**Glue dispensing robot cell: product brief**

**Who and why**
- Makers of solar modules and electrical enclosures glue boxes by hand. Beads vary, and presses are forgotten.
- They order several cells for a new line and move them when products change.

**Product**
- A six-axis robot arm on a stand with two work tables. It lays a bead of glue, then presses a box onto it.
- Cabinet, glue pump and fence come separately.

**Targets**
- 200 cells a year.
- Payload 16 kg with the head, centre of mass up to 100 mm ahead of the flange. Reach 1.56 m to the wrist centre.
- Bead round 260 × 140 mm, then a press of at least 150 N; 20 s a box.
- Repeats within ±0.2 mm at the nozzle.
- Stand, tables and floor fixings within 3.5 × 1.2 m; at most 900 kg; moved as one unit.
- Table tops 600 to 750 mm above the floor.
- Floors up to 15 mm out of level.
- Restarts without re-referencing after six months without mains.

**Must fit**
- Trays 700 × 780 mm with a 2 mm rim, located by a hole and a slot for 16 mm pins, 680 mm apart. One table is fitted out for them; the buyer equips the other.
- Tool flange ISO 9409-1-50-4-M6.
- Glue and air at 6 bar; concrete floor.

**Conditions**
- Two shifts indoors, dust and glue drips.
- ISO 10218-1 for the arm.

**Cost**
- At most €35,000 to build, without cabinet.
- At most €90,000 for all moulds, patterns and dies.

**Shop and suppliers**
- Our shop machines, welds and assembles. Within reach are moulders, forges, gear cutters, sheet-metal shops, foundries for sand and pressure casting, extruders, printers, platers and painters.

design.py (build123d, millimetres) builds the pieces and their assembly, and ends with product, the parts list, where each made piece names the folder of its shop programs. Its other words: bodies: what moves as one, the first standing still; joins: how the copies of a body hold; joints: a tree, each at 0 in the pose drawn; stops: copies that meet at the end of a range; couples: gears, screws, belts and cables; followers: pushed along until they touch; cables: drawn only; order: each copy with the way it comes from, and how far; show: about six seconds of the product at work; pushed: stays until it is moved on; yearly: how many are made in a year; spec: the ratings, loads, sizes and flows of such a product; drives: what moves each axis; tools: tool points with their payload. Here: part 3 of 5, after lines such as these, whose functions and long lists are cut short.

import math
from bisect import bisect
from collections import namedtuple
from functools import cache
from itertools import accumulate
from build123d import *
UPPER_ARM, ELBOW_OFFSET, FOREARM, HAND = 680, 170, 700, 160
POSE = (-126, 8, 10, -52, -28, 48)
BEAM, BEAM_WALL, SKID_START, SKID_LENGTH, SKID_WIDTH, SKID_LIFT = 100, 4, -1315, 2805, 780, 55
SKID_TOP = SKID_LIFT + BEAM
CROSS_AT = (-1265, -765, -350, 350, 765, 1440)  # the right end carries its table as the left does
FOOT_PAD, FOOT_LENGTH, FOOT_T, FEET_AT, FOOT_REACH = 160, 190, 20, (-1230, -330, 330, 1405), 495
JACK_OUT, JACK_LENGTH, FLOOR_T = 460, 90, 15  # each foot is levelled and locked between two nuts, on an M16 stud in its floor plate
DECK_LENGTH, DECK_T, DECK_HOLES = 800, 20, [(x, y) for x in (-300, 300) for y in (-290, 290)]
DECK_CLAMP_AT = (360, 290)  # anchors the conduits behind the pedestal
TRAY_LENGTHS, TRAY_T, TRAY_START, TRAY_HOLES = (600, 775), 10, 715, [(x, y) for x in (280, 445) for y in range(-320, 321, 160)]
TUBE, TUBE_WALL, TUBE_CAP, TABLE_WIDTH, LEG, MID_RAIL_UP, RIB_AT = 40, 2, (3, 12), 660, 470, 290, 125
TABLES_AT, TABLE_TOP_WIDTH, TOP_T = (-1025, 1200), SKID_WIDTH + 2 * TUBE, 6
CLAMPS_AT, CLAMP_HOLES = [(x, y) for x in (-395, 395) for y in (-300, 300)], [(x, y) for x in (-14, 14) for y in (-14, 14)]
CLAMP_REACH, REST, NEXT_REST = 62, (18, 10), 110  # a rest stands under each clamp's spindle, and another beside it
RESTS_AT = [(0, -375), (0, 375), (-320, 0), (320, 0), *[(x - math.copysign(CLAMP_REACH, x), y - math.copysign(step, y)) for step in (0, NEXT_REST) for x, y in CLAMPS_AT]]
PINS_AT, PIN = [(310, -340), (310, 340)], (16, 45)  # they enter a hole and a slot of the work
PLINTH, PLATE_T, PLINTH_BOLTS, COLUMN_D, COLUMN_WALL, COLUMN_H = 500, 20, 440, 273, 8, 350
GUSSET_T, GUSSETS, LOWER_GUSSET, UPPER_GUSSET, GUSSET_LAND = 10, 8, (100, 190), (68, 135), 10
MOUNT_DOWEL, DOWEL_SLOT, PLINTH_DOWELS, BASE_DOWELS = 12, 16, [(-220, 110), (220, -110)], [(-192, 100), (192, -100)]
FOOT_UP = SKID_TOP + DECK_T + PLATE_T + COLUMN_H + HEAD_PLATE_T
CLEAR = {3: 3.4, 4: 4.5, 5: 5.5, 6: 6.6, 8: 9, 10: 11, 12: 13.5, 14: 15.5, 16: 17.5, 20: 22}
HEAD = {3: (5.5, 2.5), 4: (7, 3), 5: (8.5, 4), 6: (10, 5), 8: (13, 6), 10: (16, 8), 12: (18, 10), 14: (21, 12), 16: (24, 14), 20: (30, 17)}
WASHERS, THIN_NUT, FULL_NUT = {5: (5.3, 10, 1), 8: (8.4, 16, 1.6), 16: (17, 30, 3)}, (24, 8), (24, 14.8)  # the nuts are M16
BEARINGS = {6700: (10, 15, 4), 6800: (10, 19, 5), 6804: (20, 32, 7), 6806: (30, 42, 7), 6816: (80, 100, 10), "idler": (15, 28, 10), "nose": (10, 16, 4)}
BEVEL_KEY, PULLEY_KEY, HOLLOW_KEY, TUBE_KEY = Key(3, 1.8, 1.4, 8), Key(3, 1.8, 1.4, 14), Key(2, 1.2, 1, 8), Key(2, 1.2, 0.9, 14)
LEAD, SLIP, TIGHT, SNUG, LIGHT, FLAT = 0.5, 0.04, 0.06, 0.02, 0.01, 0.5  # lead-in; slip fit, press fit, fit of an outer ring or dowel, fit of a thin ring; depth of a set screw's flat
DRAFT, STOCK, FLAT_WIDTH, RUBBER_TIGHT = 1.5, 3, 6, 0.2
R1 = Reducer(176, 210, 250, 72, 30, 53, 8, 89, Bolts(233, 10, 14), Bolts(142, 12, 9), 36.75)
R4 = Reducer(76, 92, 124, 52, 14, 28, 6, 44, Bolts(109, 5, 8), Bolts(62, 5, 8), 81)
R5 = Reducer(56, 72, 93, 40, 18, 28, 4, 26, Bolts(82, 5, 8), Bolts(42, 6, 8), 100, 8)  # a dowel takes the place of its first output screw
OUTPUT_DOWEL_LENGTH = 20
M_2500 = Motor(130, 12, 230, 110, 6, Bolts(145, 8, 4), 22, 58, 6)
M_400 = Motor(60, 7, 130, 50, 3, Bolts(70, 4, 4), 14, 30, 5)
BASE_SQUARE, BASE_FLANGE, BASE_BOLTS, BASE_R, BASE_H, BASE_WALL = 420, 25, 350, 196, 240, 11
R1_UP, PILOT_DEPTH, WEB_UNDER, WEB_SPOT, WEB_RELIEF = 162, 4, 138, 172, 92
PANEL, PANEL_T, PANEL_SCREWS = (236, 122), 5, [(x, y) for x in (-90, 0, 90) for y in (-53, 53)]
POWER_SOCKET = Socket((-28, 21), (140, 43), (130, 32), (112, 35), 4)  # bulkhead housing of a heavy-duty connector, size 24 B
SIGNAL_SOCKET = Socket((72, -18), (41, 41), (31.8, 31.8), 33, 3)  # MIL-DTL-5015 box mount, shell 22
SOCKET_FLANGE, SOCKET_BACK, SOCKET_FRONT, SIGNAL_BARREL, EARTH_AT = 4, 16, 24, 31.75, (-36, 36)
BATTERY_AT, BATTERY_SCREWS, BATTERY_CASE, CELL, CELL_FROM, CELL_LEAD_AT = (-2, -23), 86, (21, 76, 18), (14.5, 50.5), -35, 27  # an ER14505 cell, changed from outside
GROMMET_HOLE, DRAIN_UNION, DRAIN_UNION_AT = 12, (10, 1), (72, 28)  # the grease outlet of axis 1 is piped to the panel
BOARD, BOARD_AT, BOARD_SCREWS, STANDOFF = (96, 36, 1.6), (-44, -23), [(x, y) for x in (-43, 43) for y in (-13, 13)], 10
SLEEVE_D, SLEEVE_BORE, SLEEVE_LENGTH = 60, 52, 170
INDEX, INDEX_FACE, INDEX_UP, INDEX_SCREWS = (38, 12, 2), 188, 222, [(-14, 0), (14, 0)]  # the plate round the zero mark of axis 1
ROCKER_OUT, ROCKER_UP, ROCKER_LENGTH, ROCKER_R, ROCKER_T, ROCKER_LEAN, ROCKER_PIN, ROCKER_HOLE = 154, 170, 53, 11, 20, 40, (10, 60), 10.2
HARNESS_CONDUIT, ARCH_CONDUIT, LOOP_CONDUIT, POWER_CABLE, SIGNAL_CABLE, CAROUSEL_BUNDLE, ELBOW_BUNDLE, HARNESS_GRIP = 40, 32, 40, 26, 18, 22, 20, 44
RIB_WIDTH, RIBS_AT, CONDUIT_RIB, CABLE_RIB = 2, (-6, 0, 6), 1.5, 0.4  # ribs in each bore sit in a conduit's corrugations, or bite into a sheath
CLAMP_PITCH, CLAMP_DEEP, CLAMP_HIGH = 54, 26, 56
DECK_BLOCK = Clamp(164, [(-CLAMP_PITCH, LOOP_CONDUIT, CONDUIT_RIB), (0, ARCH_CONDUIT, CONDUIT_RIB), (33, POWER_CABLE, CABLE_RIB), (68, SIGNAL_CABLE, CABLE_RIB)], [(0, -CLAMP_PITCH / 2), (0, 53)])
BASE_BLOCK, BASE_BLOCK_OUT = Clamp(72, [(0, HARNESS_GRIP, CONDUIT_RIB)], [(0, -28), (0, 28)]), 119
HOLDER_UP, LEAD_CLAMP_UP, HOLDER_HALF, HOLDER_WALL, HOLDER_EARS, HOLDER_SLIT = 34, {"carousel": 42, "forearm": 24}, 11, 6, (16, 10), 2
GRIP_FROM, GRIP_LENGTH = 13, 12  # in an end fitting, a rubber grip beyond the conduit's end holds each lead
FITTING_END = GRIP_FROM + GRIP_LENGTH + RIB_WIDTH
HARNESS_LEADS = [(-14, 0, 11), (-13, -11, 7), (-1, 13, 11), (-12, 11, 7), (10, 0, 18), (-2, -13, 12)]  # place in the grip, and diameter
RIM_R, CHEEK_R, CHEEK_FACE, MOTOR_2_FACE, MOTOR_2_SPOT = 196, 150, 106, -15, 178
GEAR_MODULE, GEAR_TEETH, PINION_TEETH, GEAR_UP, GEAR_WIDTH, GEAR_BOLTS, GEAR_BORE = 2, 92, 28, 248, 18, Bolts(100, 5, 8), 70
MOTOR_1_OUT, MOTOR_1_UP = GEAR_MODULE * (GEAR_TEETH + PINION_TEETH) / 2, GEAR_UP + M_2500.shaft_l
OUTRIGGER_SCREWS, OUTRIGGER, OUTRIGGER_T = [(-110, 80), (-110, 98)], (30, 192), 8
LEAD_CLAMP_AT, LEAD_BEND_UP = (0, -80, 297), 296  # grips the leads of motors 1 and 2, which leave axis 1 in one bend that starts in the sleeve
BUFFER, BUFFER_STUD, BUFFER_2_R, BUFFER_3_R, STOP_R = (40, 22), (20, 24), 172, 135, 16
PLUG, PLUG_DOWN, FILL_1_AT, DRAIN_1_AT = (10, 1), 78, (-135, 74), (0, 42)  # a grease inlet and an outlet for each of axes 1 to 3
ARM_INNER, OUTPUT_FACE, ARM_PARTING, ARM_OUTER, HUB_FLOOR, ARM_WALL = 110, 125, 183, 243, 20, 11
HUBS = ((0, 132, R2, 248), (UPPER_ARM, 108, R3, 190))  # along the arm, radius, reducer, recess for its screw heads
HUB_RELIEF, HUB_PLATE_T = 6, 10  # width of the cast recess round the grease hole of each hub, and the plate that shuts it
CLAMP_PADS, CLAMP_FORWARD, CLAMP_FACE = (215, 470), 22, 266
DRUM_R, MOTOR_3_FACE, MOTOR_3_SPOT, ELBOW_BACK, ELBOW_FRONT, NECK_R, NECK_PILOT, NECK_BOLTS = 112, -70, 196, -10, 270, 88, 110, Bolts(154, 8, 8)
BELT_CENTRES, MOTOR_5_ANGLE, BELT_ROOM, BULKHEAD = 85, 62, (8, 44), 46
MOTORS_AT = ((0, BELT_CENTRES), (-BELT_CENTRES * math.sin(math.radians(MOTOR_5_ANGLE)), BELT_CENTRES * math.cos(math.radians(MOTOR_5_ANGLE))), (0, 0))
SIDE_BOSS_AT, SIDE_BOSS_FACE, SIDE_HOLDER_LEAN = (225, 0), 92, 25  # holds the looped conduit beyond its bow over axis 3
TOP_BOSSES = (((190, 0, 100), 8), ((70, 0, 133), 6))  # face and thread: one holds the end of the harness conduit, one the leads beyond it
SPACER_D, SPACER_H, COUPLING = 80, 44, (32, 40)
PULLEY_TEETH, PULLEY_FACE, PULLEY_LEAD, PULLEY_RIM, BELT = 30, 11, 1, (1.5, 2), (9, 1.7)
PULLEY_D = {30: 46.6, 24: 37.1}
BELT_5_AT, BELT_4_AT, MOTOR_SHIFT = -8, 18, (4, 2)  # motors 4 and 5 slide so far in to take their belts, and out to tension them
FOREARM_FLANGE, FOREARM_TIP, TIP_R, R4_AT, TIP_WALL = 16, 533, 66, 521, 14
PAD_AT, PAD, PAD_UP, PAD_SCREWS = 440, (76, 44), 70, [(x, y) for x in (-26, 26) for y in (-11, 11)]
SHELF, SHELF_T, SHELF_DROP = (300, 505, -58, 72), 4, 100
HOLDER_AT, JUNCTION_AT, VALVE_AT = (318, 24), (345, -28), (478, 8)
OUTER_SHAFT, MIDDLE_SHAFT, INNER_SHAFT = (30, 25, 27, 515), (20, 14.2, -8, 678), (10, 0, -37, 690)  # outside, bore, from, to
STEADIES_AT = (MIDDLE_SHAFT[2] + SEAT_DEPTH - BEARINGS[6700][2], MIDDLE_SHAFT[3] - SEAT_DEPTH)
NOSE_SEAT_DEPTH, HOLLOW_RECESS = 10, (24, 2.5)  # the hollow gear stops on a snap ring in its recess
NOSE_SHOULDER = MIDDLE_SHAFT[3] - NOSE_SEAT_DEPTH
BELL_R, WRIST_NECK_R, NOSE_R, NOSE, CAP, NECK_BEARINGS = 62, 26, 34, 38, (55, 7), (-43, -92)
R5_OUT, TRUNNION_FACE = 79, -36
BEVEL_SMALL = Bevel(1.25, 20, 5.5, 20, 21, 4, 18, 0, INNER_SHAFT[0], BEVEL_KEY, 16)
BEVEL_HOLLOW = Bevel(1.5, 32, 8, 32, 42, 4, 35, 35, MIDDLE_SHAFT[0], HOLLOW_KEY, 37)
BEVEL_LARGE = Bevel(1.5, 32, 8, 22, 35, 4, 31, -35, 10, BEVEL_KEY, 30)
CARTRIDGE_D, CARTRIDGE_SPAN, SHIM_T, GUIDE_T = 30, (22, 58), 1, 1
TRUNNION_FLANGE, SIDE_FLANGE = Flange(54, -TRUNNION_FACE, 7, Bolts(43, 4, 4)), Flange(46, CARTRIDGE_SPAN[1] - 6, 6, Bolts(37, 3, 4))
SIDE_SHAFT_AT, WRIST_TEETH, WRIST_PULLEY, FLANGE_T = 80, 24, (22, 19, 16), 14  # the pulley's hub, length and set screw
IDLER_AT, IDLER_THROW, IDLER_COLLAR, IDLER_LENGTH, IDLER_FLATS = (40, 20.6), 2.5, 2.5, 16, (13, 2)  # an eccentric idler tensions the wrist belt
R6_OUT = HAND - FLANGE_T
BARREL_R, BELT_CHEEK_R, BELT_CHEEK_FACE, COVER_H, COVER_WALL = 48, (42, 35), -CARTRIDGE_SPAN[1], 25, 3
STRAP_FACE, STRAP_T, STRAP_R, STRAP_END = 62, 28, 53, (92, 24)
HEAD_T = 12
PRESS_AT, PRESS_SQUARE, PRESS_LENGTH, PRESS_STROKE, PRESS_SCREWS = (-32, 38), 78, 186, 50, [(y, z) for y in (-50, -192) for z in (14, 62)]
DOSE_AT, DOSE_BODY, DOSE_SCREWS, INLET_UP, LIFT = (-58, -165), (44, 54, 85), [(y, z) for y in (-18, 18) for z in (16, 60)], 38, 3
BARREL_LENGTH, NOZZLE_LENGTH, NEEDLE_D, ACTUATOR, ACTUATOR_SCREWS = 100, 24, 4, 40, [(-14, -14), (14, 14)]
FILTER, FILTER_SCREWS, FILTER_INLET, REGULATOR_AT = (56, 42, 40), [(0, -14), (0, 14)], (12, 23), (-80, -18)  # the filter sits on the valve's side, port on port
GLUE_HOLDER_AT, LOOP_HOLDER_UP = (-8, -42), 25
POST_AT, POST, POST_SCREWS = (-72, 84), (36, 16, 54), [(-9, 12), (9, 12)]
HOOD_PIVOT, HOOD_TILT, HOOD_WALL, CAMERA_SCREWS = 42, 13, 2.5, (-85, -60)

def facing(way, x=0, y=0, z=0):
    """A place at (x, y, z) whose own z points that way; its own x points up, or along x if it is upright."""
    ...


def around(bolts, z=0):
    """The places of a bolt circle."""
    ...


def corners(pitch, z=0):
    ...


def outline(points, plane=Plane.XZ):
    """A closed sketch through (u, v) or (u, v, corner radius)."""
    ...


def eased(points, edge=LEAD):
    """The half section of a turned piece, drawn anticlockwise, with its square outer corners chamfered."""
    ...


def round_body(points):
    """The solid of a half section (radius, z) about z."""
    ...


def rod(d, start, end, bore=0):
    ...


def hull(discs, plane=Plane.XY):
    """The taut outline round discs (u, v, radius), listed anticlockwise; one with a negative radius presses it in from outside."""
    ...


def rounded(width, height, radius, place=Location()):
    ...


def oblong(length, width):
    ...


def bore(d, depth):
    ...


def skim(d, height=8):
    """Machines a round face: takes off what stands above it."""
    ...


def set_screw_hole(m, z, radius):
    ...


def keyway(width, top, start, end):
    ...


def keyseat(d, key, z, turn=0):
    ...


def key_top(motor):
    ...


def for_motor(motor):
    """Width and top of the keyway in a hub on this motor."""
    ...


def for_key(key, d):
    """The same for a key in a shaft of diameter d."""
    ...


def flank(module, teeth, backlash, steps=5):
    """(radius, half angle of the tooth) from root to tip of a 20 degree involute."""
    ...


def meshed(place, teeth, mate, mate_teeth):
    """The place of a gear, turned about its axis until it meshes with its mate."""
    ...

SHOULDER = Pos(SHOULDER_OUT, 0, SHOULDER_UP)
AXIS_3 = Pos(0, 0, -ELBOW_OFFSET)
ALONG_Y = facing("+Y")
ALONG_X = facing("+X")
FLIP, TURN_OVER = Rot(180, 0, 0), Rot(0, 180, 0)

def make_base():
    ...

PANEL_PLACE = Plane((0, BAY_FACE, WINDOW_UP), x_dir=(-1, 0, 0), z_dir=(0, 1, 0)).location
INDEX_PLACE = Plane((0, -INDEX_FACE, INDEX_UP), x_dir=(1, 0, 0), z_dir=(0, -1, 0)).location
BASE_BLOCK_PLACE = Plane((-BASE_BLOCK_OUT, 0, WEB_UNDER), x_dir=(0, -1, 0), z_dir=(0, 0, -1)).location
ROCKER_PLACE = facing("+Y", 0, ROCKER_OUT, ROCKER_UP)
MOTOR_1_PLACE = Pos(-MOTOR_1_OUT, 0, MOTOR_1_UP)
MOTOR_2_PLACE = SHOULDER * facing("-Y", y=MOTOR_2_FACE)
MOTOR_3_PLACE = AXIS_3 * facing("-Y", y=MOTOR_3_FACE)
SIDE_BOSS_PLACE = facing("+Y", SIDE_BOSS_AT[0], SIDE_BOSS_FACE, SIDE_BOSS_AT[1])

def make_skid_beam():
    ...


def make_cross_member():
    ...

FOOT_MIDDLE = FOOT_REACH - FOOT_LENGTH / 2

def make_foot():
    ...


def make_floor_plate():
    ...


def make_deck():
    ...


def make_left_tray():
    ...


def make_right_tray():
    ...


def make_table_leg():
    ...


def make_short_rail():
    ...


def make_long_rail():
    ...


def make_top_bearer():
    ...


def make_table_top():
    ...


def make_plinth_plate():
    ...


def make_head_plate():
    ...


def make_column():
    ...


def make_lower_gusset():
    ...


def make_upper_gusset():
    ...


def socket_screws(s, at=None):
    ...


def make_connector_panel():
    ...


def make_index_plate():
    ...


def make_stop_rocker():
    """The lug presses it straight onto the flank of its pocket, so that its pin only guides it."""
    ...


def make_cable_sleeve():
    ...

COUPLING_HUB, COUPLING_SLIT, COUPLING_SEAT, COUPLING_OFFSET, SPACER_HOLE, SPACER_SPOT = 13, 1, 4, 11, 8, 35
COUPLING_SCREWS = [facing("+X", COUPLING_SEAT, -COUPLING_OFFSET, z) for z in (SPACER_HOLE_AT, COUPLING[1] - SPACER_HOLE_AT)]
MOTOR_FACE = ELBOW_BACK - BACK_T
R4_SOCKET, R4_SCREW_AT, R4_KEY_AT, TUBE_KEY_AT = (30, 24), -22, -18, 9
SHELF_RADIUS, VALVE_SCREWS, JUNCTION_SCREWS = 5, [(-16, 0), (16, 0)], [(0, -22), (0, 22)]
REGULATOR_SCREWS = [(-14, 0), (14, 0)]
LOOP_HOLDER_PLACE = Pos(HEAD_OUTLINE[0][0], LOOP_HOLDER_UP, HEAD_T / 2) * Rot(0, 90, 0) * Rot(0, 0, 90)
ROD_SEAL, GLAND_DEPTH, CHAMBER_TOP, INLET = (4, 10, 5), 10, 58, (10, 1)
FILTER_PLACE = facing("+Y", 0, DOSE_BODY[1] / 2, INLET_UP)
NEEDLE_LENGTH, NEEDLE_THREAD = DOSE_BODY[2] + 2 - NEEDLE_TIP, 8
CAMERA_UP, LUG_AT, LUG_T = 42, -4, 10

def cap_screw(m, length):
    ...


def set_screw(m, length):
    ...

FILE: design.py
@cache
def hexagon(across, height, shank=0, length=0, hole=0):
    with BuildPart() as part:
        with BuildSketch():
            RegularPolygon(across / 2, 6, major_radius=False)
        extrude(amount=height)
        if shank:
            add(rod(shank, -length, 0))
        if hole:
            add(rod(hole, -length - 1, height + 1), mode=Mode.SUBTRACT)
    return part.part


@cache
def parallel_key(key):
    return Solid.extrude(oblong(key.length, key.size), (0, 0, key.size))


def snap_ring(ring):
    inside, outside = sorted((ring.groove, ring.groove + math.copysign(2 * ring.width, ring.d - ring.groove)))
    with BuildPart() as part:
        add(rod(outside, 0, ring.thick, inside))
        Box(outside, ring.d / 5, ring.thick, align=(Align.MIN, Align.CENTER, Align.MIN), mode=Mode.SUBTRACT)
    return part.part


def washer(m):
    hole, d, thick = WASHERS[m]
    return rod(d, 0, thick, hole)


@cache
def bearing_ring(number, outer):
    d, outside, width = BEARINGS[number]
    race = d + 0.317 * (outside - d)
    return rod(outside, 0, width, race + 0.5) if outer else rod(race, 0, width, d)


@cache
def o_ring(bore_d, cord):
    return Solid.make_torus((bore_d + cord) / 2, cord / 2)


def lip_seal(d, outside, width):
    outside += RUBBER_TIGHT
    return round_body([(d / 2 - 0.4, 0), (d / 2 + 1, 0), (d / 2 + 1, width - 2), (outside / 2 - 1, width - 2), (outside / 2 - 1, 0), (outside / 2, 0), (outside / 2, width), (d / 2 + 0.3, width), (d / 2 + 0.3, 2), (d / 2 - 0.4, 1.2)])


def gap(r):
    return [(r.out_d / 2 - SLIP / 2, r.flange_from), (r.out_d / 2 + 4, r.flange_from + 4), (r.out_d / 2 - SLIP / 2, r.flange_from + 8)]


def ridge(r, play):
    return [(r.bore / 2 - play, 34), (r.bore / 2 + 3 - play, 31), (r.bore / 2 - play, 28)]


@cache
def reducer_case(r):
    body, inside = (r.case_d - SLIP) / 2, r.out_d / 2 + 0.05
    with BuildPart() as part:
        revolve(outline(eased([(inside, r.lip), (body, r.lip), (body, r.flange_from), (r.flange_d / 2, r.flange_from), (r.flange_d / 2, r.flange_to), (body, r.flange_to), (body, r.length), (inside, r.length),
                               *[(radius + 0.07, z) for radius, z in gap(r)[::-1]]])), Axis.Z)
        with Locations(*around(r.case_bolts, r.flange_to)):
            bore(CLEAR[r.case_bolts.m], r.flange_to - r.flange_from)
    return part.part


def output_thread(r):
    return 1.5 * r.out_bolts.m + 5


def output_bolts(r, grip=0):
    """The places of the screws in a reducer's output, so far above its face."""
    return [FLIP * p for p in around(r.out_bolts, grip)][bool(r.dowel):]


OUTPUT_DOWEL = FLIP * around(R5.out_bolts)[0]


@cache
def reducer_output(r):
    rim, top = (r.out_d - SLIP) / 2, r.length - (6 if r in (R1, R4) else 0)
    inside = [(r.bore / 2, top), (r.bore / 2, 40), (36.5, 40), (36.5, 0)] if r is R1 else [(r.bore / 2, top), *ridge(r, 0), (r.bore / 2, 12), (0, 12), (0, 0)] if r.out_d == R5.out_d else [(r.bore / 2, top), (r.bore / 2, 0)]
    with BuildPart() as part:
        revolve(outline([(rim - LEAD, 0), (rim, LEAD), *gap(r), (rim, top), *inside]), Axis.Z)
        with Locations(*output_bolts(r)):
            bore(r.out_bolts.m, output_thread(r))
        if r.dowel:
            with Locations(OUTPUT_DOWEL):
                bore(r.dowel - SNUG, OUTPUT_DOWEL_LENGTH / 2 + 1)
    return part.part


def reducer_1_input():
    top, hub = GEAR_UP - R1_UP, R1.bore / 2 - 0.05
    with BuildPart() as part:
        revolve(outline([(32, 40.1), (hub, 40.1), (hub, top - 12), (57, top - 12), (57, top), (GEAR_BORE / 2 - SLIP / 2, top), (GEAR_BORE / 2 - SLIP / 2, top + 6), (32, top + 6)]), Axis.Z)
        with Locations(*around(GEAR_BOLTS, top)):
            bore(GEAR_BOLTS.m, 12)
    return part.part


def shaft_tip(face):
    """Where the tip of a large motor's shaft lies behind the reducer's output face."""
    return OUTPUT_FACE - face - M_2500.shaft_l


def input_gear(r, face):
    tip = shaft_tip(face)
    with BuildPart() as part:
        revolve(outline([(7, 20), (r.bore / 2 - 0.05, 20), (r.bore / 2 - 0.05, tip + 44), (M_2500.shaft / 2, tip + 44), (M_2500.shaft / 2, tip), (CLEAR[6] / 2, tip), (CLEAR[6] / 2, tip - 15), (7, tip - 15)]), Axis.Z)
        keyway(*for_motor(M_2500), tip, tip + 44)
    return part.part


def reducer_4_input():
    with BuildPart() as part:
        revolve(outline([(OUTER_SHAFT[0] / 2, -R4_SOCKET[0]), (R4.bore / 2 - 0.05, -R4_SOCKET[0]), (R4.bore / 2 - 0.05, R4.length - 5.9), (R4.out_d / 2, R4.length - 5.9),
                         (R4.out_d / 2, R4.length), (12, R4.length), (12, R4_SOCKET[1] - R4_SOCKET[0]), (OUTER_SHAFT[0] / 2, R4_SOCKET[1] - R4_SOCKET[0])]), Axis.Z)
        keyway(*for_key(TUBE_KEY, OUTER_SHAFT[0]), -R4_SOCKET[0], R4_SOCKET[1] - R4_SOCKET[0])
        set_screw_hole(5, R4_SCREW_AT, R4.bore / 2)
    return part.part


def stub_input(bevel, apex, reach):
    """The wave generator with its own bearings, and a stub shaft with a keyseat and a flat for the bevel gear."""
    shoulder = apex - bevel.back
    with BuildPart() as part:
        revolve(outline([(0, 12.1), (R5.bore / 2 - 0.05, 12.1), *ridge(R5, 0.05)[::-1], (R5.bore / 2 - 0.05, R5.length), (7, R5.length), (7, shoulder), (4.99, shoulder), (4.99, shoulder + reach), (0, shoulder + reach)]), Axis.Z)
        with Locations((10 - FLAT, 0, apex - bevel.screw_at)):
            Box(10, 10, 5, mode=Mode.SUBTRACT)
        with Locations(Pos(0, 0, apex) * FLIP):
            keyseat(bevel.bore, bevel.key, bevel.key_at)
    return part.part


@cache
def bevel_gear(b):
    """A stock mitre gear with finished bore and keyway: the apex at the origin, the hub toward +z, a gap on +x at the middle of the face."""
    cone, lean = b.module * b.teeth / math.sqrt(2), math.sqrt(0.5)
    toe = (cone - b.face) / cone
    on_heel = lambda up: ((cone + up) * lean, (cone - up) * lean)
    tip, under = on_heel(b.module), on_heel(-1.25 * b.module - 0.8)
    dish = toe * under[1] if b.teeth < 30 else CARTRIDGE_SPAN[0]
    inside = [(b.bore / 2, z) for z in (b.back, dish)]
    side = [(r - cone, r * (math.pi / (b.teeth / lean) - a)) for r, a in flank(b.module, b.teeth / lean, 0.12 * b.module, 4)]
    side.append((side[-1][0] + 0.4, side[-1][1] + 0.3))
    rim = [(up, -across / on_heel(0)[0] * cone / (cone + up)) for up, across in side[::-1]]
    rim += [(up, -angle) for up, angle in rim[::-1]]
    heel = [Vector(on_heel(up)[0] * math.cos(angle), on_heel(up)[0] * math.sin(angle), on_heel(up)[1]) for up, angle in rim]
    twist = lambda k: math.degrees(math.tan(math.radians(b.spiral)) * math.log(2 * k / (1 + toe)) / lean)
    cuts = [toe - 0.08 + (1.16 - toe) * share for share in ((0, 1 / 3, 2 / 3, 1) if b.spiral else (0, 1))]
    space = Solid.make_loft([Wire.make_polygon([p.rotate(Axis.Z, twist(k)) * k for p in heel]) for k in cuts], not b.spiral)
    with BuildPart() as part:
        revolve(outline([(toe * under[0], dish), (toe * under[0], toe * under[1]), (toe * tip[0], toe * tip[1]), tip, under, (min(b.hub / 2, under[0] - 0.3), under[1] + 0.3), (b.hub / 2, b.back), *inside][b.teeth < 30:]), Axis.Z)
        with PolarLocations(0, b.teeth):
            add(space, mode=Mode.SUBTRACT)
        keyway(*for_key(b.key, b.bore), dish, b.back)
        set_screw_hole(b.screw, b.screw_at, b.hub / 2)
        if b is BEVEL_HOLLOW:
            with Locations(facing("-Z", z=dish)):
                bore(*HOLLOW_RECESS)
    return part.part


def motor_zones(m):
    """Where the windings, the brake and the encoder end, behind the flange."""
    return -0.62 * m.length, -0.82 * m.length, -m.length


def motor_shell(m, inset, start, end):
    """The square case, its corners cut back for the screws."""
    half, notch = m.square / 2 - inset, m.bolts.pcd / 2 * math.sqrt(0.5) - HEAD[m.bolts.m][0] / 2 - 1
    quarter = [(half, notch - 5), (half - 3, notch - 2), (notch + 2, notch - 2), (notch - 2, notch + 2), (notch - 2, half - 3), (notch - 5, half)]
    points = [(x * c - y * s, x * s + y * c) for c, s in ((1, 0), (0, 1), (-1, 0), (0, -1)) for x, y in quarter]
    extrude(outline(points, Plane.XY.offset(start)), end - start, dir=(0, 0, 1))


@cache
def motor_stator(m):
    windings = motor_zones(m)[0]
    with BuildPart() as part:
        extrude(rounded(m.square, m.square, m.square / 14), -m.flange)
        motor_shell(m, 0, windings, -m.flange)
        add(rod(m.pilot - SLIP, 0, m.pilot_h))
        with Locations(*around(m.bolts)):
            bore(CLEAR[m.bolts.m], m.flange)
        add(rod(m.shaft + 3.1, windings, m.pilot_h), mode=Mode.SUBTRACT)
        add(rod(0.55 * m.square + 1, windings + 10, -m.flange - 6), mode=Mode.SUBTRACT)
        if m.square > 100:
            add(rod(m.pilot + 1, 1.2, 4.4, m.pilot - 4), mode=Mode.SUBTRACT)
    return part.part

@cache
def motor_rotor(m):
    windings, brake, end = motor_zones(m)
    journal, drum, nose = m.shaft / 2 + 1.5, 0.275 * m.square, m.shaft / 2 - 0.01
    with BuildPart() as part:
        revolve(outline([(0, end + 12), (journal / 2, end + 12), (journal / 2, brake), (journal, brake), (journal, windings + 10.1), (drum, windings + 10.1), (drum, -m.flange - 6.1), (journal, -m.flange - 6.1),
                         (journal, m.pilot_h), (nose, m.pilot_h), (nose, m.shaft_l - LEAD), (nose - LEAD, m.shaft_l), (0, m.shaft_l)]), Axis.Z)
        with Locations((0, (key_top(m) - 0.3) / 2, m.shaft_l - 2)):
            Box(m.key - SLIP, key_top(m) - 0.3, 0.65 * m.shaft_l, align=(Align.CENTER, Align.CENTER, Align.MAX))
        if m.square > 100:
            with Locations((0, 0, m.shaft_l)):
                bore(6, 19)
    return part.part


@cache
def motor_brake(m):
    windings, brake, _ = motor_zones(m)
    with BuildPart() as part:
        motor_shell(m, 1, brake, windings)
        add(rod(m.shaft + 3.2, brake, windings), mode=Mode.SUBTRACT)
    return part.part


@cache
def motor_encoder(m):
    _, brake, end = motor_zones(m)
    r = 0.42 * m.square
    return round_body([(0, end), (r - 4, end, 4), (r, brake), (m.shaft / 4 + 1, brake), (m.shaft / 4 + 1, end + 10), (0, end + 10)])


def socket_places(m):
    """Mouths of the power and the encoder plug; both open toward the flange, side by side."""
    d = 26 if m.square > 100 else 18
    return d, [(m.square / 2 + d / 2 + 2, y * (d / 2 + 2), z * m.length) for y, z in ((-1, -0.5), (1, -0.72))]


@cache
def motor_plugs(m):
    d, places = socket_places(m)
    with BuildPart() as part:
        with Locations((m.square / 2, 0, -0.6 * m.length)):
            Box(4, 2 * d + 8, 0.24 * m.length + d, align=(Align.MIN, Align.CENTER, Align.CENTER))
        with Locations(*places):
            add(round_body([(0, -d / 2), (d / 2 - 2, -d / 2), (d / 2, 2 - d / 2), (d / 2, d), (d / 2 + 1, d), (d / 2 + 1, 1.6 * d), (d / 3, 2.1 * d), (0, 2.1 * d)]))
    return part.part


def belt(teeth, centres, idler=None):
    """idler: place and radius of a roller on its back."""
    line = lambda out: hull([(x, 0, PULLEY_D[teeth] / 2 + out) for x in (0, centres)] + ([(*idler[:2], out - BELT[1] - idler[2])] if idler else []))
    with BuildPart() as part:
        extrude(line(BELT[1]), BELT[0])
        extrude(line(0), BELT[0], mode=Mode.SUBTRACT)
    return part.part


def coupling():
    """Slit clamp hubs for the shaft of motor 6, with its key, and for the inner shaft; steel bellows between them."""
    r, length = COUPLING[0] / 2, COUPLING[1]
    start, end = COUPLING_HUB, length - COUPLING_HUB
    folds = [(r - 3 + 2.5 * (k % 2), start + k * (end - start) / 8) for k in range(9)]
    with BuildPart() as part:
        revolve(outline(eased([(M_400.shaft / 2, 0), (r, 0), (r, start), *folds, (r, end), (r, length), (INNER_SHAFT[0] / 2, length), (INNER_SHAFT[0] / 2, end), (r - 4, end), (r - 4, start), (M_400.shaft / 2, start)])), Axis.Z)
        keyway(*for_motor(M_400), 0, start)
        with Locations(*[(0, -r / 2, p.position.Z) for p in COUPLING_SCREWS]):
            Box(COUPLING_SLIT, r, COUPLING_HUB, mode=Mode.SUBTRACT)
        with Locations(*COUPLING_SCREWS):
            skim(HEAD[4][0] + 0.5, r)
            bore(CLEAR[4], COUPLING_SEAT)
            bore(4, COUPLING_SEAT + r)
    return part.part


def buffer():
    (d, high), (m, stud) = BUFFER, BUFFER_STUD
    with BuildPart() as part:
        revolve(outline([(0, -stud), (m / 2, -stud), (m / 2, 0), (d / 2, 0), (d / 2, high, 4), (0, high)]), Axis.Z)
        with BuildSketch(Plane.XY.offset(high)):
            RegularPolygon(HEAD[m][1] / 2, 6, major_radius=False)
        extrude(amount=-7, mode=Mode.SUBTRACT)
    return part.part


Holder = namedtuple("Holder", "d m stud end up rib", defaults=[HOLDER_HALF, HOLDER_UP, CONDUIT_RIB])
CONDUIT_HOLDER, HOSE_HOLDER = Holder(HARNESS_CONDUIT, 8, 8), Holder(ARCH_CONDUIT, 8, 11)
ARCH_FITTING, LOOP_FITTING = Holder(ARCH_CONDUIT, 8, 11, FITTING_END), Holder(LOOP_CONDUIT, 6, 10, FITTING_END)
CAROUSEL_CLAMP, ELBOW_CLAMP = (Holder(d, 6, 6, up=up, rib=CABLE_RIB) for d, up in zip((CAROUSEL_BUNDLE, ELBOW_BUNDLE), LEAD_CLAMP_UP.values()))


def ribbed_bore(d, rib, start, end, ribs_at=RIBS_AT):
    """Runs along x through the current places."""
    ribs = [(d / 2 - high, x + side * RIB_WIDTH / 2) for x in ribs_at for high, side in ((0, -1), (rib, -1), (rib, 1), (0, 1))]
    add(ALONG_X * round_body([(0, start - 1), (d / 2, start - 1), *ribs, (d / 2, end + 1), (0, end + 1)]), mode=Mode.SUBTRACT)


def holder_screw(h):
    return facing("+Y", (h.end - HOLDER_HALF) / 2, HOLDER_EARS[0] / 2, h.up + h.d / 2 + HOLDER_WALL + HOLDER_EARS[1] / 2 - 1)


def conduit_holder(h):
    """A slit ring on a stud, which a screw through its ears draws shut. An end fitting is longer, and holds a grip between two more ribs."""
    (wide, high), length, middle = HOLDER_EARS, h.end + HOLDER_HALF, (h.end - HOLDER_HALF) / 2
    lips = (GRIP_FROM - RIB_WIDTH / 2, h.end - RIB_WIDTH / 2) if h.end == FITTING_END else ()
    with BuildPart() as part:
        add(rod(18, 0, h.up))
        add(rod(h.m, -h.stud, 0))
        with Locations(facing("+X", z=h.up)):
            add(rod(h.d + 2 * HOLDER_WALL, -HOLDER_HALF, h.end))
        with Locations((middle, 0, h.up)):
            for width, mode in ((wide, Mode.ADD), (HOLDER_SLIT, Mode.SUBTRACT)):
                Box(length, width, h.d / 2 + HOLDER_WALL + high, align=(Align.CENTER, Align.CENTER, Align.MIN), mode=mode)
        with Locations((0, 0, h.up)):
            ribbed_bore(h.d, h.rib, -HOLDER_HALF, h.end, RIBS_AT + lips)
        with Locations(holder_screw(h)):
            bore(CLEAR[4], wide / 2)
            bore(4, wide)
    return part.part


def lead_grip(d, start, end, leads):
    """Along x: a rubber plug with a hole for each lead, which the clamp round it squeezes onto them."""
    with BuildPart() as part:
        with BuildSketch(Plane.YZ.offset(start)):
            Circle(d / 2 + CABLE_RIB)
            for y, z, lead in leads:
                with Locations((y, z)):
                    Circle(lead / 2, mode=Mode.SUBTRACT)
        extrude(amount=end - start)
    return part.part


def table_stud(d, high, nose):
    return round_body([(0, 1 - TOP_T), (3, 1 - TOP_T), (3, 0), (d / 2, 0), (d / 2, high, nose), (0, high)])


def clamp_half(c):
    """Lies under z = 0, where the other half meets it; the bores run along x."""
    corner = min(14, c.width / 2 - max(y for _, y in c.screws) - HEAD[6][0] / 2)
    with BuildPart() as part:
        extrude(outline([(-c.width / 2, 0), (-c.width / 2, -CLAMP_HIGH / 2, corner), (c.width / 2, -CLAMP_HIGH / 2, corner), (c.width / 2, 0)], Plane.YZ), CLAMP_DEEP / 2, both=True)
        for y, d, rib in c.bores:
            with Locations((0, y)):
                ribbed_bore(d, rib, -CLAMP_DEEP / 2, CLAMP_DEEP / 2)
        with Locations(*c.screws):
            bore(CLEAR[6], CLAMP_HIGH / 2)
    return part.part


def tube_cap():
    inside = TUBE - 2 * TUBE_WALL + TIGHT
    with BuildPart() as part:
        extrude(rounded(TUBE, TUBE, 2 * TUBE_WALL), TUBE_CAP[0])
        chamfer(part.edges().group_by(Axis.Z)[-1], 1)
        extrude(rounded(inside, inside, TUBE_WALL + TIGHT), -TUBE_CAP[1])
        extrude(rounded(inside - 4, inside - 4, 1), -TUBE_CAP[1], mode=Mode.SUBTRACT)
    return part.part


def bolted_box(size, screws, m, ear=None, radius=3):
    """A bought unit that lies on z = 0: screwed right through, or by a foot plate of that thickness."""
    with BuildPart() as part:
        extrude(rounded(*size[:2], radius), size[2])
        if ear:
            extrude(rounded(size[0], 2 * screws[-1][1] + 2 * m + 2, 2), ear)
        with Locations(*[(x, y, ear or size[2]) for x, y in screws]):
            bore(CLEAR[m], ear or size[2])
    return part.part


VALVE_H, VALVE_PORTS = 21, [(x, y) for y in (18, -16) for x in (-8, 8)]


def solenoid_valve():
    with BuildPart() as part:
        add(bolted_box((44, 62, VALVE_H), VALVE_SCREWS, 4))
        extrude(rounded(24, 34, 3, Pos(0, -46, 0)), 28)
        with Locations(*[(x, y, VALVE_H) for x, y in VALVE_PORTS]):
            add(rod(11, 0, 14))
    return part.part


def regulator():
    with BuildPart() as part:
        add(bolted_box((40, 30, 44), REGULATOR_SCREWS, 5))
        add(round_body([(0, 44), (5, 44), (5, 62), (9, 62), (9, 76, 3), (0, 76)]))
    return part.part


def power_socket():
    s = POWER_SOCKET
    wide, high = s.hole[0] + 8, s.flange[1]
    with BuildPart() as part:
        extrude(rounded(*s.flange, 4), SOCKET_FLANGE)
        extrude(rounded(wide, high, 5), SOCKET_FRONT)
        extrude(rounded(*s.hole, 3, Pos(0, 0, SOCKET_FLANGE)), SOCKET_FRONT, mode=Mode.SUBTRACT)
        extrude(rounded(s.hole[0] - 4, s.hole[1] - 2, 3), -SOCKET_BACK)
        with Locations(*[(*p, SOCKET_FLANGE) for p in socket_screws(s, (0, 0))]):
            bore(CLEAR[s.m], SOCKET_FLANGE)
    return part.part


def signal_socket():
    s = SIGNAL_SOCKET
    with BuildPart() as part:
        extrude(rounded(*s.flange, 4), SOCKET_FLANGE)
        add(rod(SIGNAL_BARREL, -SOCKET_BACK, 0))
        add(rod(SIGNAL_BARREL + 3, SOCKET_FLANGE, SOCKET_FRONT, SIGNAL_BARREL - 1))
        with Locations(*[(*p, SOCKET_FLANGE) for p in socket_screws(s, (0, 0))]):
            bore(CLEAR[s.m], SOCKET_FLANGE)
    return part.part


BATTERY_EARS = [(0, y * BATTERY_SCREWS / 2) for y in (-1, 1)]


def battery_case():
    """Open toward the panel: a room for the cell and one for its plug."""
    room = CELL[0] + 0.5
    with BuildPart() as part:
        add(bolted_box(BATTERY_CASE, BATTERY_EARS, 3, 2))
        for middle, width, length in ((CELL_FROM + CELL[1] / 2, room, CELL[1] + 0.5), (CELL_LEAD_AT, room, room), (CELL_LEAD_AT - 10, 6, 20)):
            with Locations((0, middle)):
                Box(width, length, room, align=(Align.CENTER, Align.CENTER, Align.MIN), mode=Mode.SUBTRACT)
    return part.part


UNION_H, UNION_BACK, DRAIN_FITTING = 14, 18, 14


def drain_union():
    with BuildPart() as part:
        add(hexagon(17, UNION_H, DRAIN_UNION[0], PANEL_T + 1))
        add(rod(8, -UNION_BACK, 0))
        with Locations((0, 0, UNION_H)):
            bore(PLUG[0], 10)
            bore(5, UNION_H + UNION_BACK)
    return part.part


def blanking_plug():
    r = (SPACER_HOLE + RUBBER_TIGHT) / 2
    return round_body([(r - 1.5, -6), (r, -6), (r, 0), (r + 1.5, 0), (r + 1.5, 1.5, 1), (0, 1.5), (0, 0), (r - 1.5, 0)])


def sleeve_bush():
    r = SLEEVE_BORE / 2 + RUBBER_TIGHT / 2
    return round_body([(r - 2, -8), (r, -8), (r, 0), (r + 5, 0), (r + 5, 3), (r - 2, 3, 2)])


def grommet(wall):
    r = GROMMET_HOLE / 2
    return round_body([(2.5, -wall - 1.5), (r + 0.7, -wall - 1.5), (r + 0.7, -wall), (r, -wall), (r, 0), (r + 2, 0), (r + 2, 2, 1), (2.5, 2)])


def nose_cap():
    r, high = CAP[0] / 2 + RUBBER_TIGHT / 2, CAP[1]
    return round_body([(r - 2, 0), (r, 0), (r, high), (0, high), (0, high - 2), (r - 2, high - 2)])


def inlet_fitting():
    with BuildPart() as part:
        add(hexagon(14, 7, INLET[0], 8, 6))
        add(rod(10, 7, 18, 6))
    return part.part


FILTER_TOP, PORT_RING, PORT_RECESS = Pos(FILTER[0] / 2, *FILTER_INLET) * Rot(0, 90, 0), (8, 2), 1.5


def glue_filter():
    """x is up; its outlet, with a recess for an O-ring, lies on z = 0."""
    foot, outlet = (FILTER_TOP * Pos(0, 0, -12)).position, Vector(0, 0, FILTER_INLET[1])
    with BuildPart() as part:
        add(bolted_box(FILTER, FILTER_SCREWS, 5))
        with Locations(FILTER_TOP):
            bore(INLET[0], 16)
        add(Solid.make_cylinder(3, (foot - outlet).length, Plane(outlet, z_dir=foot - outlet)), mode=Mode.SUBTRACT)
        with Locations(FLIP):
            bore(PORT_RING[0] + 2 * PORT_RING[1], PORT_RECESS)
            bore(6.5, outlet.Z + 4)
    return part.part


EXHAUST_PLACE, EXHAUST_LENGTH = facing("-Y", 0, -ACTUATOR / 2, 8), 22


def exhaust_valve():
    with BuildPart() as part:
        add(hexagon(10, 8, 5, 4))
        add(rod(9, 8, EXHAUST_LENGTH))
    return part.part


def clamp_base():
    """Toggle clamp, locked past centre: foot, cheeks and hold-down arm, which points to +x."""
    with BuildPart() as part:
        extrude(rounded(42, 42, 4), 3)
        extrude(outline([(-20, 3), (20, 3), (12, 30), (72, 30, 3), (72, 44, 3), (-16, 44, 6)]), 5, both=True)
        with Locations((CLAMP_REACH, 0, 0)):
            add(round_body([(0, 12), (8, 12), (6, 22), (3, 22), (3, 56), (0, 56)]))
        with Locations(*[(x, y, 3) for x, y in CLAMP_HOLES]):
            bore(CLEAR[5], 3)
        extrude(outline([(-12, 44), (8, 44), (3, 78), (-7, 78)]), 3, both=True)
    return part.part


def clamp_handle():
    return round_body([(0, 78), (7, 78), (9, 110, 30), (8, 134, 5), (0, 134)])


PRESS_NOSE, PRESS_TIP = 10, 46


def press_cylinder():
    """End caps, tube and tie rods, along z toward its rod; it lies on its -x side. Motor, screw and driver are inside"""
    cap = 36
    with BuildPart() as part:
        for z in (0, PRESS_LENGTH - cap - PRESS_NOSE):
            extrude(rounded(PRESS_SQUARE, PRESS_SQUARE, 8, Pos(0, 0, z)), cap + (PRESS_NOSE if z else 0))
        add(rod(69, cap, PRESS_LENGTH - cap))
        with Locations(*corners(56.5)):
            add(rod(8, 0, PRESS_LENGTH + 10))
        with Locations(*corners(56.5, PRESS_LENGTH)):
            add(hexagon(13, 6.5))
        add(rod(40, PRESS_LENGTH, PRESS_LENGTH + PRESS_NOSE))
        add(rod(63, 50, 50 + PRESS_STROKE + 24), mode=Mode.SUBTRACT)
        add(rod(20.1, 60, PRESS_LENGTH + PRESS_NOSE), mode=Mode.SUBTRACT)
        with Locations(*[facing("-X", -PRESS_SQUARE / 2, y, z) for y, z in PRESS_THREADS]):
            bore(8, 12)
    return part.part


PRESS_THREADS = [(z - PRESS_AT[1], PRESS_AT[0] - y) for y, z in PRESS_SCREWS]


def press_piston():
    end = PRESS_LENGTH + PRESS_TIP
    return round_body([(0, 50), (31.45, 50), (31.45, 74), (10, 74), (10, end), (5, end), (5, end - 18), (0, end - 18)])


def needle_cylinder():
    """Its piston has 2 mm of stroke left when the needle is on its seat."""
    with BuildPart() as part:
        add(bolted_box((ACTUATOR, ACTUATOR, ACTUATOR), ACTUATOR_SCREWS, 4, radius=5))
        add(rod(25, 10, 22 + LIFT), mode=Mode.SUBTRACT)
        add(rod(12.1, 0, 12), mode=Mode.SUBTRACT)
        with Locations(EXHAUST_PLACE):
            bore(5, 5)
    return part.part


def needle_piston():
    return round_body([(2, 2 - NEEDLE_THREAD), (6, 2 - NEEDLE_THREAD), (6, 12), (12.45, 12), (12.45, 22), (0, 22), (0, 4), (2, 4)])


def camera():
    with BuildPart() as part:
        Box(48, 29, 29, align=(Align.CENTER, Align.CENTER, Align.MIN))
        with Locations(facing("-X", -24, 0, 14.5)):
            add(rod(27, 0, 24))
        with Locations(*[facing("-Z", x - sum(CAMERA_SCREWS) / 2) for x in CAMERA_SCREWS]):
            bore(4, 10)
    return part.part


def standoff():
    with BuildPart() as part:
        add(hexagon(5.5, STANDOFF, 3, PANEL_T))
        with Locations((0, 0, STANDOFF)):
            bore(3, 6)
    return part.part


def grease_plug():
    with BuildPart() as part:
        revolve(outline([(0, -8), (PLUG[0] / 2, -8), (PLUG[0] / 2, 0), (7, 0), (7, 3), (0, 3)]), Axis.Z)
        with BuildSketch(Plane.XY.offset(3)):
            RegularPolygon(2.5, 6, major_radius=False)
        extrude(amount=-5, mode=Mode.SUBTRACT)
    return part.part


# ================================================================ places
UPRIGHT = Plane((0, 0, 0), x_dir=(0, 1, 0), z_dir=(1, 0, 0)).location
BASE = Pos(0, 0, FOOT_UP)
CAROUSEL = BASE * Rot(0, 0, POSE[0])
ARM = CAROUSEL * SHOULDER * Rot(0, POSE[1], 0)
ELBOW = ARM * Pos(0, 0, UPPER_ARM) * Rot(0, POSE[2], 0) * Pos(0, 0, ELBOW_OFFSET)
WRIST = ELBOW * Pos(FOREARM, 0, 0) * Rot(POSE[3], 0, 0)
TILT = WRIST * Rot(0, POSE[4], 0)
HEAD_AT = TILT * Pos(HAND, 0, 0) * Rot(POSE[5], 0, 0)

TABLES = [Pos(x, 0, SKID_TOP + TRAY_T) for x in TABLES_AT]
LEG_X, LEG_Y, TOP_RAIL_UP = (TABLE_WIDTH - TUBE) / 2, (SKID_WIDTH - TUBE) / 2, LEG + TUBE / 2
LEGS = [(x, y) for x in (-LEG_X, LEG_X) for y in (-LEG_Y, LEG_Y)]
SHORT_RAILS = [(y, z) for z in (TUBE / 2, MID_RAIL_UP) for y in (-LEG_Y, LEG_Y)]
LONG_RAILS = [(side * x, z) for x, z in ((RIB_AT, TUBE / 2), (LEG_X, TUBE / 2), (LEG_X, MID_RAIL_UP), (LEG_X, TOP_RAIL_UP)) for side in (-1, 1)]
BEARERS = [*[Pos(-SKID_WIDTH / 2, y, TOP_RAIL_UP) * Rot(0, 90, 0) for y in (-LEG_Y, LEG_Y)], *[Pos(side * (SKID_WIDTH + TUBE) / 2, SKID_WIDTH / 2, TOP_RAIL_UP) * Rot(90, 0, 0) for side in (-1, 1)]]
TABLE_TOPS = [t * Pos(0, 0, LEG + TUBE + TOP_T) for t in TABLES]
JACKS = [Pos(x, 0) * Rot(0, 0, a) * Pos(0, JACK_OUT) for a in (180, 0) for x in FEET_AT]
CLAMPS = [TABLE_TOPS[0] * Pos(x, y) * Rot(0, 0, 180 * (x > 0)) for x, y in CLAMPS_AT]
PLINTH_UP = SKID_TOP + DECK_T + PLATE_T
SPOKES = [Rot(0, 0, k * 360 / GUSSETS) * Pos(COLUMN_D / 2, 0) for k in range(GUSSETS)]

PANEL_AT = BASE * PANEL_PLACE
BOARD_PLACE, BATTERY_PLACE = PANEL_AT * Pos(*BOARD_AT, -STANDOFF) * FLIP, PANEL_AT * Pos(*BATTERY_AT, PANEL_T) * Rot(0, 0, -90)
DRAIN, UNION = BASE * facing("-Z", *DRAIN_1_AT, WEB_UNDER), PANEL_AT * Pos(*DRAIN_UNION_AT, PANEL_T)
DECK_CLAMP, BASE_CLAMP = Pos(*DECK_CLAMP_AT, SKID_TOP + DECK_T), BASE * BASE_BLOCK_PLACE
BASE_GRIP = BASE_CLAMP * Pos(0, 0, CLAMP_HIGH / 2) * FLIP
ROCKER = BASE * ROCKER_PLACE * Rot(0, 0, ROCKER_LEAN)
INWARD = facing("-Y", y=OUTPUT_FACE)
CASE = {1: CAROUSEL * Pos(0, 0, R1_UP), 2: CAROUSEL * SHOULDER * INWARD, 3: ELBOW * AXIS_3 * INWARD,
        4: WRIST * facing("+X", R4_AT - FOREARM), 5: WRIST * facing("-Y", y=R5_OUT), 6: TILT * facing("-X", R6_OUT)}
OUTPUT = {1: BASE * Pos(0, 0, R1_UP), 2: ARM * INWARD, 3: ARM * Pos(0, 0, UPPER_ARM) * INWARD,
          4: ELBOW * facing("+X", R4_AT), 5: TILT * Pos(0, R5_OUT, 0) * Rot(90, 0, 0), 6: HEAD_AT * facing("-X", -FLANGE_T)}
CENTRE_GEAR = CAROUSEL * Pos(0, 0, GEAR_UP)
PINION = meshed(CAROUSEL * Pos(-MOTOR_1_OUT, 0, GEAR_UP), PINION_TEETH, CENTRE_GEAR, GEAR_TEETH)
SHAFTS = ELBOW * ALONG_X * Rot(0, 0, -90)  # flats and set screws face the hatch
MOTOR = {1: CAROUSEL * MOTOR_1_PLACE * FLIP * Rot(0, 0, 90), 2: CAROUSEL * MOTOR_2_PLACE * FLIP, 3: ELBOW * MOTOR_3_PLACE * FLIP,
         4: ELBOW * facing("+X", MOTOR_FACE, *MOTORS_AT[0]), 5: ELBOW * facing("+X", MOTOR_FACE, *MOTORS_AT[1]) * Rot(0, 0, 90), 6: ELBOW * facing("+X", MOTOR_FACE - SPACER_H) * Rot(0, 0, 180)}
ROTOR = {1: PINION * TURN_OVER * Pos(0, 0, -M_2500.shaft_l), 2: CASE[2] * Pos(0, 0, OUTPUT_FACE - MOTOR_2_FACE) * TURN_OVER, 3: CASE[3] * Pos(0, 0, OUTPUT_FACE - MOTOR_3_FACE) * TURN_OVER,
         4: MOTOR[4], 5: MOTOR[5], 6: SHAFTS * Pos(0, 0, MOTOR_FACE - SPACER_H)}
DRIVE_PULLEY = {k: MOTOR[k] * Pos(0, 0, at + PULLEY_FACE - MOTOR_FACE) * TURN_OVER for k, at in ((4, BELT_4_AT), (5, BELT_5_AT))}
BACK = ELBOW * Pos(MOTOR_FACE, 0, 0) * UPRIGHT
NOSE_GEARS = SHAFTS * Pos(0, 0, FOREARM) * FLIP
BEND_GEAR = meshed(WRIST * ALONG_Y, BEVEL_LARGE.teeth, NOSE_GEARS, BEVEL_HOLLOW.teeth)
CROSS = meshed(WRIST * facing("-Y"), BEVEL_SMALL.teeth, NOSE_GEARS, BEVEL_SMALL.teeth)
SIDE = TILT * facing("-Y", SIDE_SHAFT_AT)
TWIST_GEAR = meshed(TILT * facing("+X", SIDE_SHAFT_AT), BEVEL_SMALL.teeth, SIDE, BEVEL_SMALL.teeth)
SMALL_BEVELS = [NOSE_GEARS, CROSS, SIDE, TWIST_GEAR]
CARTRIDGES = [(WRIST * facing("-Y"), TRUNNION_FLANGE), (SIDE, SIDE_FLANGE)]
SMALL_BEARINGS, PULLEY_BEARINGS = ([p * Pos(0, 0, z) for p in (CROSS, SIDE)] for z in (CARTRIDGE_SPAN[0], CARTRIDGE_SPAN[1] - BEARINGS[6800][2]))
STEADY_BEARINGS = [SHAFTS * Pos(0, 0, x) for x in STEADIES_AT]
NOSE_BEARINGS = [SHAFTS * Pos(0, 0, NOSE_SHOULDER + k * BEARINGS["nose"][2]) for k in (0, 1)]
REAR_BEARING, MIDDLE_BEARINGS = SHAFTS * Pos(0, 0, BELT_4_AT), [NOSE_GEARS * Pos(0, 0, -x) for x in NECK_BEARINGS]
LARGE_BEARINGS = [SHAFTS * Pos(0, 0, BULKHEAD), TILT * facing("+Y", y=BELT_CHEEK_FACE)]
COVER = TILT * Pos(0, BELT_CHEEK_FACE, 0) * Rot(90, 0, 0)
IDLER = COVER * Pos(*IDLER_AT)
TIP = ELBOW * ALONG_X
STRAP = TILT * Pos(0, STRAP_FACE, 0) * Rot(-90, 0, 0)
SHELF_AT = ELBOW * Pos(0, 0, PAD_UP)
JUNCTION = SHELF_AT * Pos(*JUNCTION_AT, SHELF_T)
SOLENOID = ELBOW * Pos(VALVE_AT[0], SHELF[3], VALVE_AT[1]) * Rot(-90, 0, 0) * Rot(0, 0, 180)
OUTRIGGER_AT = CAROUSEL * Pos(OUTRIGGER_SCREWS[0][0], OUTRIGGER_SCREWS[0][1] - 10 + OUTRIGGER[1] / 2, MOTOR_1_UP)
HOLDERS = [OUTRIGGER_AT * Pos(0, OUTRIGGER[1] / 2 - 17, OUTRIGGER_T) * Rot(0, 0, 90), ELBOW * SIDE_BOSS_PLACE * Rot(0, 0, 90 - SIDE_HOLDER_LEAN), ELBOW * Pos(TOP_BOSSES[0][0]) * Rot(0, 0, 90)]
ARCH_END, LOOP_END = HEAD_AT * UPRIGHT * Pos(*GLUE_HOLDER_AT, HEAD_T) * Rot(0, 0, -90), HEAD_AT * UPRIGHT * LOOP_HOLDER_PLACE
LEAD_CLAMPS = [CAROUSEL * Pos(LEAD_CLAMP_AT) * Rot(0, 0, 90), ELBOW * Pos(TOP_BOSSES[1][0])]
SHELF_HOLDER = SHELF_AT * Pos(*HOLDER_AT, SHELF_T)
HOLDER_SCREWS = [place * holder_screw(h) for place, h in zip([*HOLDERS, *LEAD_CLAMPS, SHELF_HOLDER, ARCH_END, LOOP_END], [*3 * [CONDUIT_HOLDER], CAROUSEL_CLAMP, ELBOW_CLAMP, HOSE_HOLDER, ARCH_FITTING, LOOP_FITTING])]
ARM_CLAMPS = [ARM * facing("+Y", CLAMP_FORWARD, CLAMP_FACE, s) for s in CLAMP_PADS]
HUB_PLATES = [ARM * facing("+Y", 0, OUTPUT_FACE + HUB_FLOOR, hub[0]) for hub in HUBS]
GREASE_PLUGS = [CAROUSEL * MOTOR_2_PLACE * Pos(-PLUG_DOWN, 0), ELBOW * MOTOR_3_PLACE * Pos(-PLUG_DOWN, 0), CAROUSEL * Pos(*FILL_1_AT, MOTOR_1_UP),
                UNION * Pos(0, 0, UNION_H), *[p * Pos(0, 0, HUB_PLATE_T) for p in HUB_PLATES]]
EARTH = BASE * facing("-Z", *EARTH_AT, WEB_UNDER)
HUB_FACES = [ARM * facing("+Y", 0, ARM_OUTER, hub[0]) for hub in HUBS]

TOOL = HEAD_AT * UPRIGHT
PRESS = HEAD_AT * Pos(HEAD_T + PRESS_SQUARE / 2, *PRESS_AT) * Rot(90, 0, 0)
DOSE = HEAD_AT * Pos(HEAD_T + DOSE_BODY[0] / 2, *DOSE_AT)
DOSE_TOP = DOSE * Pos(0, 0, DOSE_BODY[2])
FILTER_AT = DOSE * FILTER_PLACE
POST_PLACE = TOOL * Pos(*POST_AT, HEAD_T)
HOOD = HEAD_AT * Pos(HEAD_T + POST[1] + LUG_AT, POST_AT[0], POST_AT[1] + HOOD_PIVOT) * Rot(0, 0, 90) * Rot(0, -HOOD_TILT, 0)


def case_screws(k, r, length):
    return [CASE[k] * p * FLIP * cap_screw(r.case_bolts.m, length) for p in around(r.case_bolts, r.flange_from)]


def output_screws(k, r, grip, length):
    return [OUTPUT[k] * p * cap_screw(r.out_bolts.m, length) for p in output_bolts(r, grip)]


def motor_screws(k, m, length):
    return [MOTOR[k] * p * FLIP * cap_screw(m.bolts.m, length) for p in around(m.bolts, -m.flange)]


def screws(place, points, z, m, length):
    return [place * Pos(*p, z) * cap_screw(m, length) for p in points]


def on_flat(place, d, z, m, length, flat=FLAT):
    """A set screw whose tip bears on a shaft of diameter d."""
    return place * facing("+X", d / 2 - flat + length, 0, z) * set_screw(m, length)


def in_seat(place, d, key, z):
    """A key in a shaft of diameter d."""
    return place * facing("+Y", 0, d / 2 - key.seat, z) * parallel_key(key)


def flange_screws(place, flange):
    return [place * p * cap_screw(flange.bolts.m, 10) for p in around(flange.bolts, flange.start + flange.thick - flange.bolts.m - 0.5)]


def halves(*places):
    """The lower and the upper half of each block clamp."""
    return [place * Pos(0, 0, CLAMP_HIGH / 2) * turn for place in places for turn in (Pos(), TURN_OVER)]


def spread(piece, places):
    return [place * piece for place in places]


if __name__ == "__main__":
    assembly = Compound(children=[
        *spread(make_skid_beam(), [Pos(SKID_START, y * (SKID_WIDTH - BEAM) / 2, SKID_LIFT + BEAM / 2) * Rot(0, 90, 0) for y in (-1, 1)]),  # Skid beam
        *spread(make_cross_member(), [Pos(x, SKID_WIDTH / 2 - BEAM, SKID_LIFT + BEAM / 2) * Rot(90, 0, 0) for x in CROSS_AT]),  # Cross member
        *spread(make_foot(), [p * Pos(0, FOOT_MIDDLE - JACK_OUT, SKID_LIFT - FOOT_T) for p in JACKS]),  # Foot
        *spread(make_floor_plate(), JACKS),  # Floor plate
        *spread(rod(16, -JACK_LENGTH, 0), [p * Pos(0, 0, JACK_LENGTH + 1) for p in JACKS]),  # Levelling stud
        *spread(hexagon(*THIN_NUT, hole=16), [p * Pos(0, 0, z) for p in JACKS for z in (FLOOR_T, SKID_LIFT - FOOT_T - THIN_NUT[1])]),  # Levelling nut
        *spread(washer(16), [p * Pos(0, 0, SKID_LIFT) for p in JACKS]),  # Foot washer
        *spread(hexagon(*FULL_NUT, hole=16), [p * Pos(0, 0, SKID_LIFT + WASHERS[16][2]) for p in JACKS]),  # Foot nut
        Pos(0, 0, SKID_TOP) * make_deck(),  # Deck-1
        Pos(-TRAY_START - TRAY_LENGTHS[0] / 2, 0, SKID_TOP) * make_left_tray(),  # Left tray-1
        Pos(TRAY_START + TRAY_LENGTHS[1] / 2, 0, SKID_TOP) * Rot(0, 0, 180) * make_right_tray(),  # Right tray-1

        *spread(make_table_leg(), [t * Pos(*p) for t in TABLES for p in LEGS]),  # Table leg
        *spread(make_short_rail(), [t * Pos(TUBE / 2 - LEG_X, y, z) * Rot(0, 90, 0) for t in TABLES for y, z in SHORT_RAILS]),  # Short rail
        *spread(make_long_rail(), [t * Pos(x, LEG_Y - TUBE / 2, z) * Rot(90, 0, 0) for t in TABLES for x, z in LONG_RAILS]),  # Long rail
        *spread(make_top_bearer(), [t * p for t in TABLES for p in BEARERS]),  # Top bearer
        *spread(tube_cap(), [t * p * end for end in (Pos(0, 0, SKID_WIDTH), FLIP) for t in TABLES for p in BEARERS[2:]]),  # Tube cap
        *spread(make_table_top(), [t * Pos(0, 0, LEG + TUBE) for t in TABLES]),  # Table top
        *spread(clamp_base(), CLAMPS),  # Toggle clamp
        *spread(clamp_handle(), CLAMPS),  # Toggle clamp grip
        *[s for p in CLAMPS for s in screws(p, CLAMP_HOLES, 3, 5, 8)],  # Toggle clamp screw
        *spread(table_stud(*REST, 4), [TABLE_TOPS[0] * Pos(*p) for p in RESTS_AT] + [TABLE_TOPS[1] * Pos(*RESTS_AT[5])]),  # Rest button
        *spread(table_stud(*PIN, 6), [TABLE_TOPS[0] * Pos(*p) for p in PINS_AT]),  # Locating pin
        *spread(clamp_half(DECK_BLOCK), halves(DECK_CLAMP)),  # Deck clamp
        *screws(DECK_CLAMP, DECK_BLOCK.screws, CLAMP_HIGH, 6, 65),  # Deck clamp screw
        Pos(0, 0, PLINTH_UP - PLATE_T) * make_plinth_plate(),  # Plinth plate-1
        Pos(0, 0, PLINTH_UP) * make_column(),  # Column-1
        Pos(0, 0, PLINTH_UP + COLUMN_H) * make_head_plate(),  # Head plate-1
        *spread(make_lower_gusset(), [p * Pos(0, GUSSET_T / 2, PLINTH_UP) * Rot(90, 0, 0) for p in SPOKES]),  # Lower gusset
        *spread(make_upper_gusset(), [p * Pos(0, -GUSSET_T / 2, PLINTH_UP + COLUMN_H) * Rot(-90, 0, 0) for p in SPOKES]),  # Upper gusset
        *spread(hexagon(24, 10, 16, 40), corners(PLINTH_BOLTS, PLINTH_UP)),  # Plinth bolt
        *spread(rod(MOUNT_DOWEL, 0, 28), [Pos(*p, PLINTH_UP - PLATE_T - 15) for p in PLINTH_DOWELS]),  # Plinth dowel
        *spread(rod(MOUNT_DOWEL, 0, 28), [BASE * Pos(*p, -15) for p in BASE_DOWELS]),  # Base dowel

        BASE * make_base(),  # Base-1
        *spread(cap_screw(20, 45), [BASE * p for p in corners(BASE_BOLTS, BASE_FLANGE)]),  # Base bolt
        ROCKER * Pos(0, 0, -ROCKER_T / 2) * make_stop_rocker(),  # Stop rocker-1
        ROCKER * Pos(0, 0, BASE_R - 5 - ROCKER_OUT - ROCKER_PIN[1]) * rod(ROCKER_PIN[0], 0, ROCKER_PIN[1]),  # Rocker pin-1
        BASE * INDEX_PLACE * make_index_plate(),  # Index plate-1
        *screws(BASE * INDEX_PLACE, INDEX_SCREWS, INDEX[2], 3, 6),  # Index plate screw
        *spread(clamp_half(BASE_BLOCK), halves(BASE_CLAMP)),  # Harness clamp
        BASE_GRIP * lead_grip(HARNESS_GRIP, -CLAMP_DEEP / 2, CLAMP_DEEP / 2, HARNESS_LEADS),  # Harness grip-1
        *screws(BASE_CLAMP, BASE_BLOCK.screws, CLAMP_HIGH, 6, 65),  # Harness clamp screw
        BASE * Pos(0, 0, WEB_UNDER) * make_cable_sleeve(),  # Cable sleeve-1
        PANEL_AT * make_connector_panel(),  # Connector panel-1
        *screws(PANEL_AT, PANEL_SCREWS, PANEL_T, 5, 12),  # Panel screw
        PANEL_AT * Pos(*POWER_SOCKET.at, PANEL_T) * power_socket(),  # Power socket-1
        *screws(PANEL_AT, socket_screws(POWER_SOCKET), PANEL_T + SOCKET_FLANGE, POWER_SOCKET.m, 8),  # Power socket screw
        PANEL_AT * Pos(*SIGNAL_SOCKET.at, PANEL_T) * signal_socket(),  # Signal socket-1
        *screws(PANEL_AT, socket_screws(SIGNAL_SOCKET), PANEL_T + SOCKET_FLANGE, SIGNAL_SOCKET.m, 8),  # Signal socket screw
        EARTH * rod(12, 0, 1, 6.4),  # Earth lug-1
        EARTH * Pos(0, 0, 1) * cap_screw(6, 10),  # Earth screw-1
        *spread(sleeve_bush(), [BASE * Pos(0, 0, WEB_UNDER + SLEEVE_LENGTH), BASE * facing("-Z", z=WEB_UNDER - 5)]),  # Sleeve grommet
        DRAIN * hexagon(11, DRAIN_FITTING, PLUG[0], 8, 5),  # Drain fitting-1
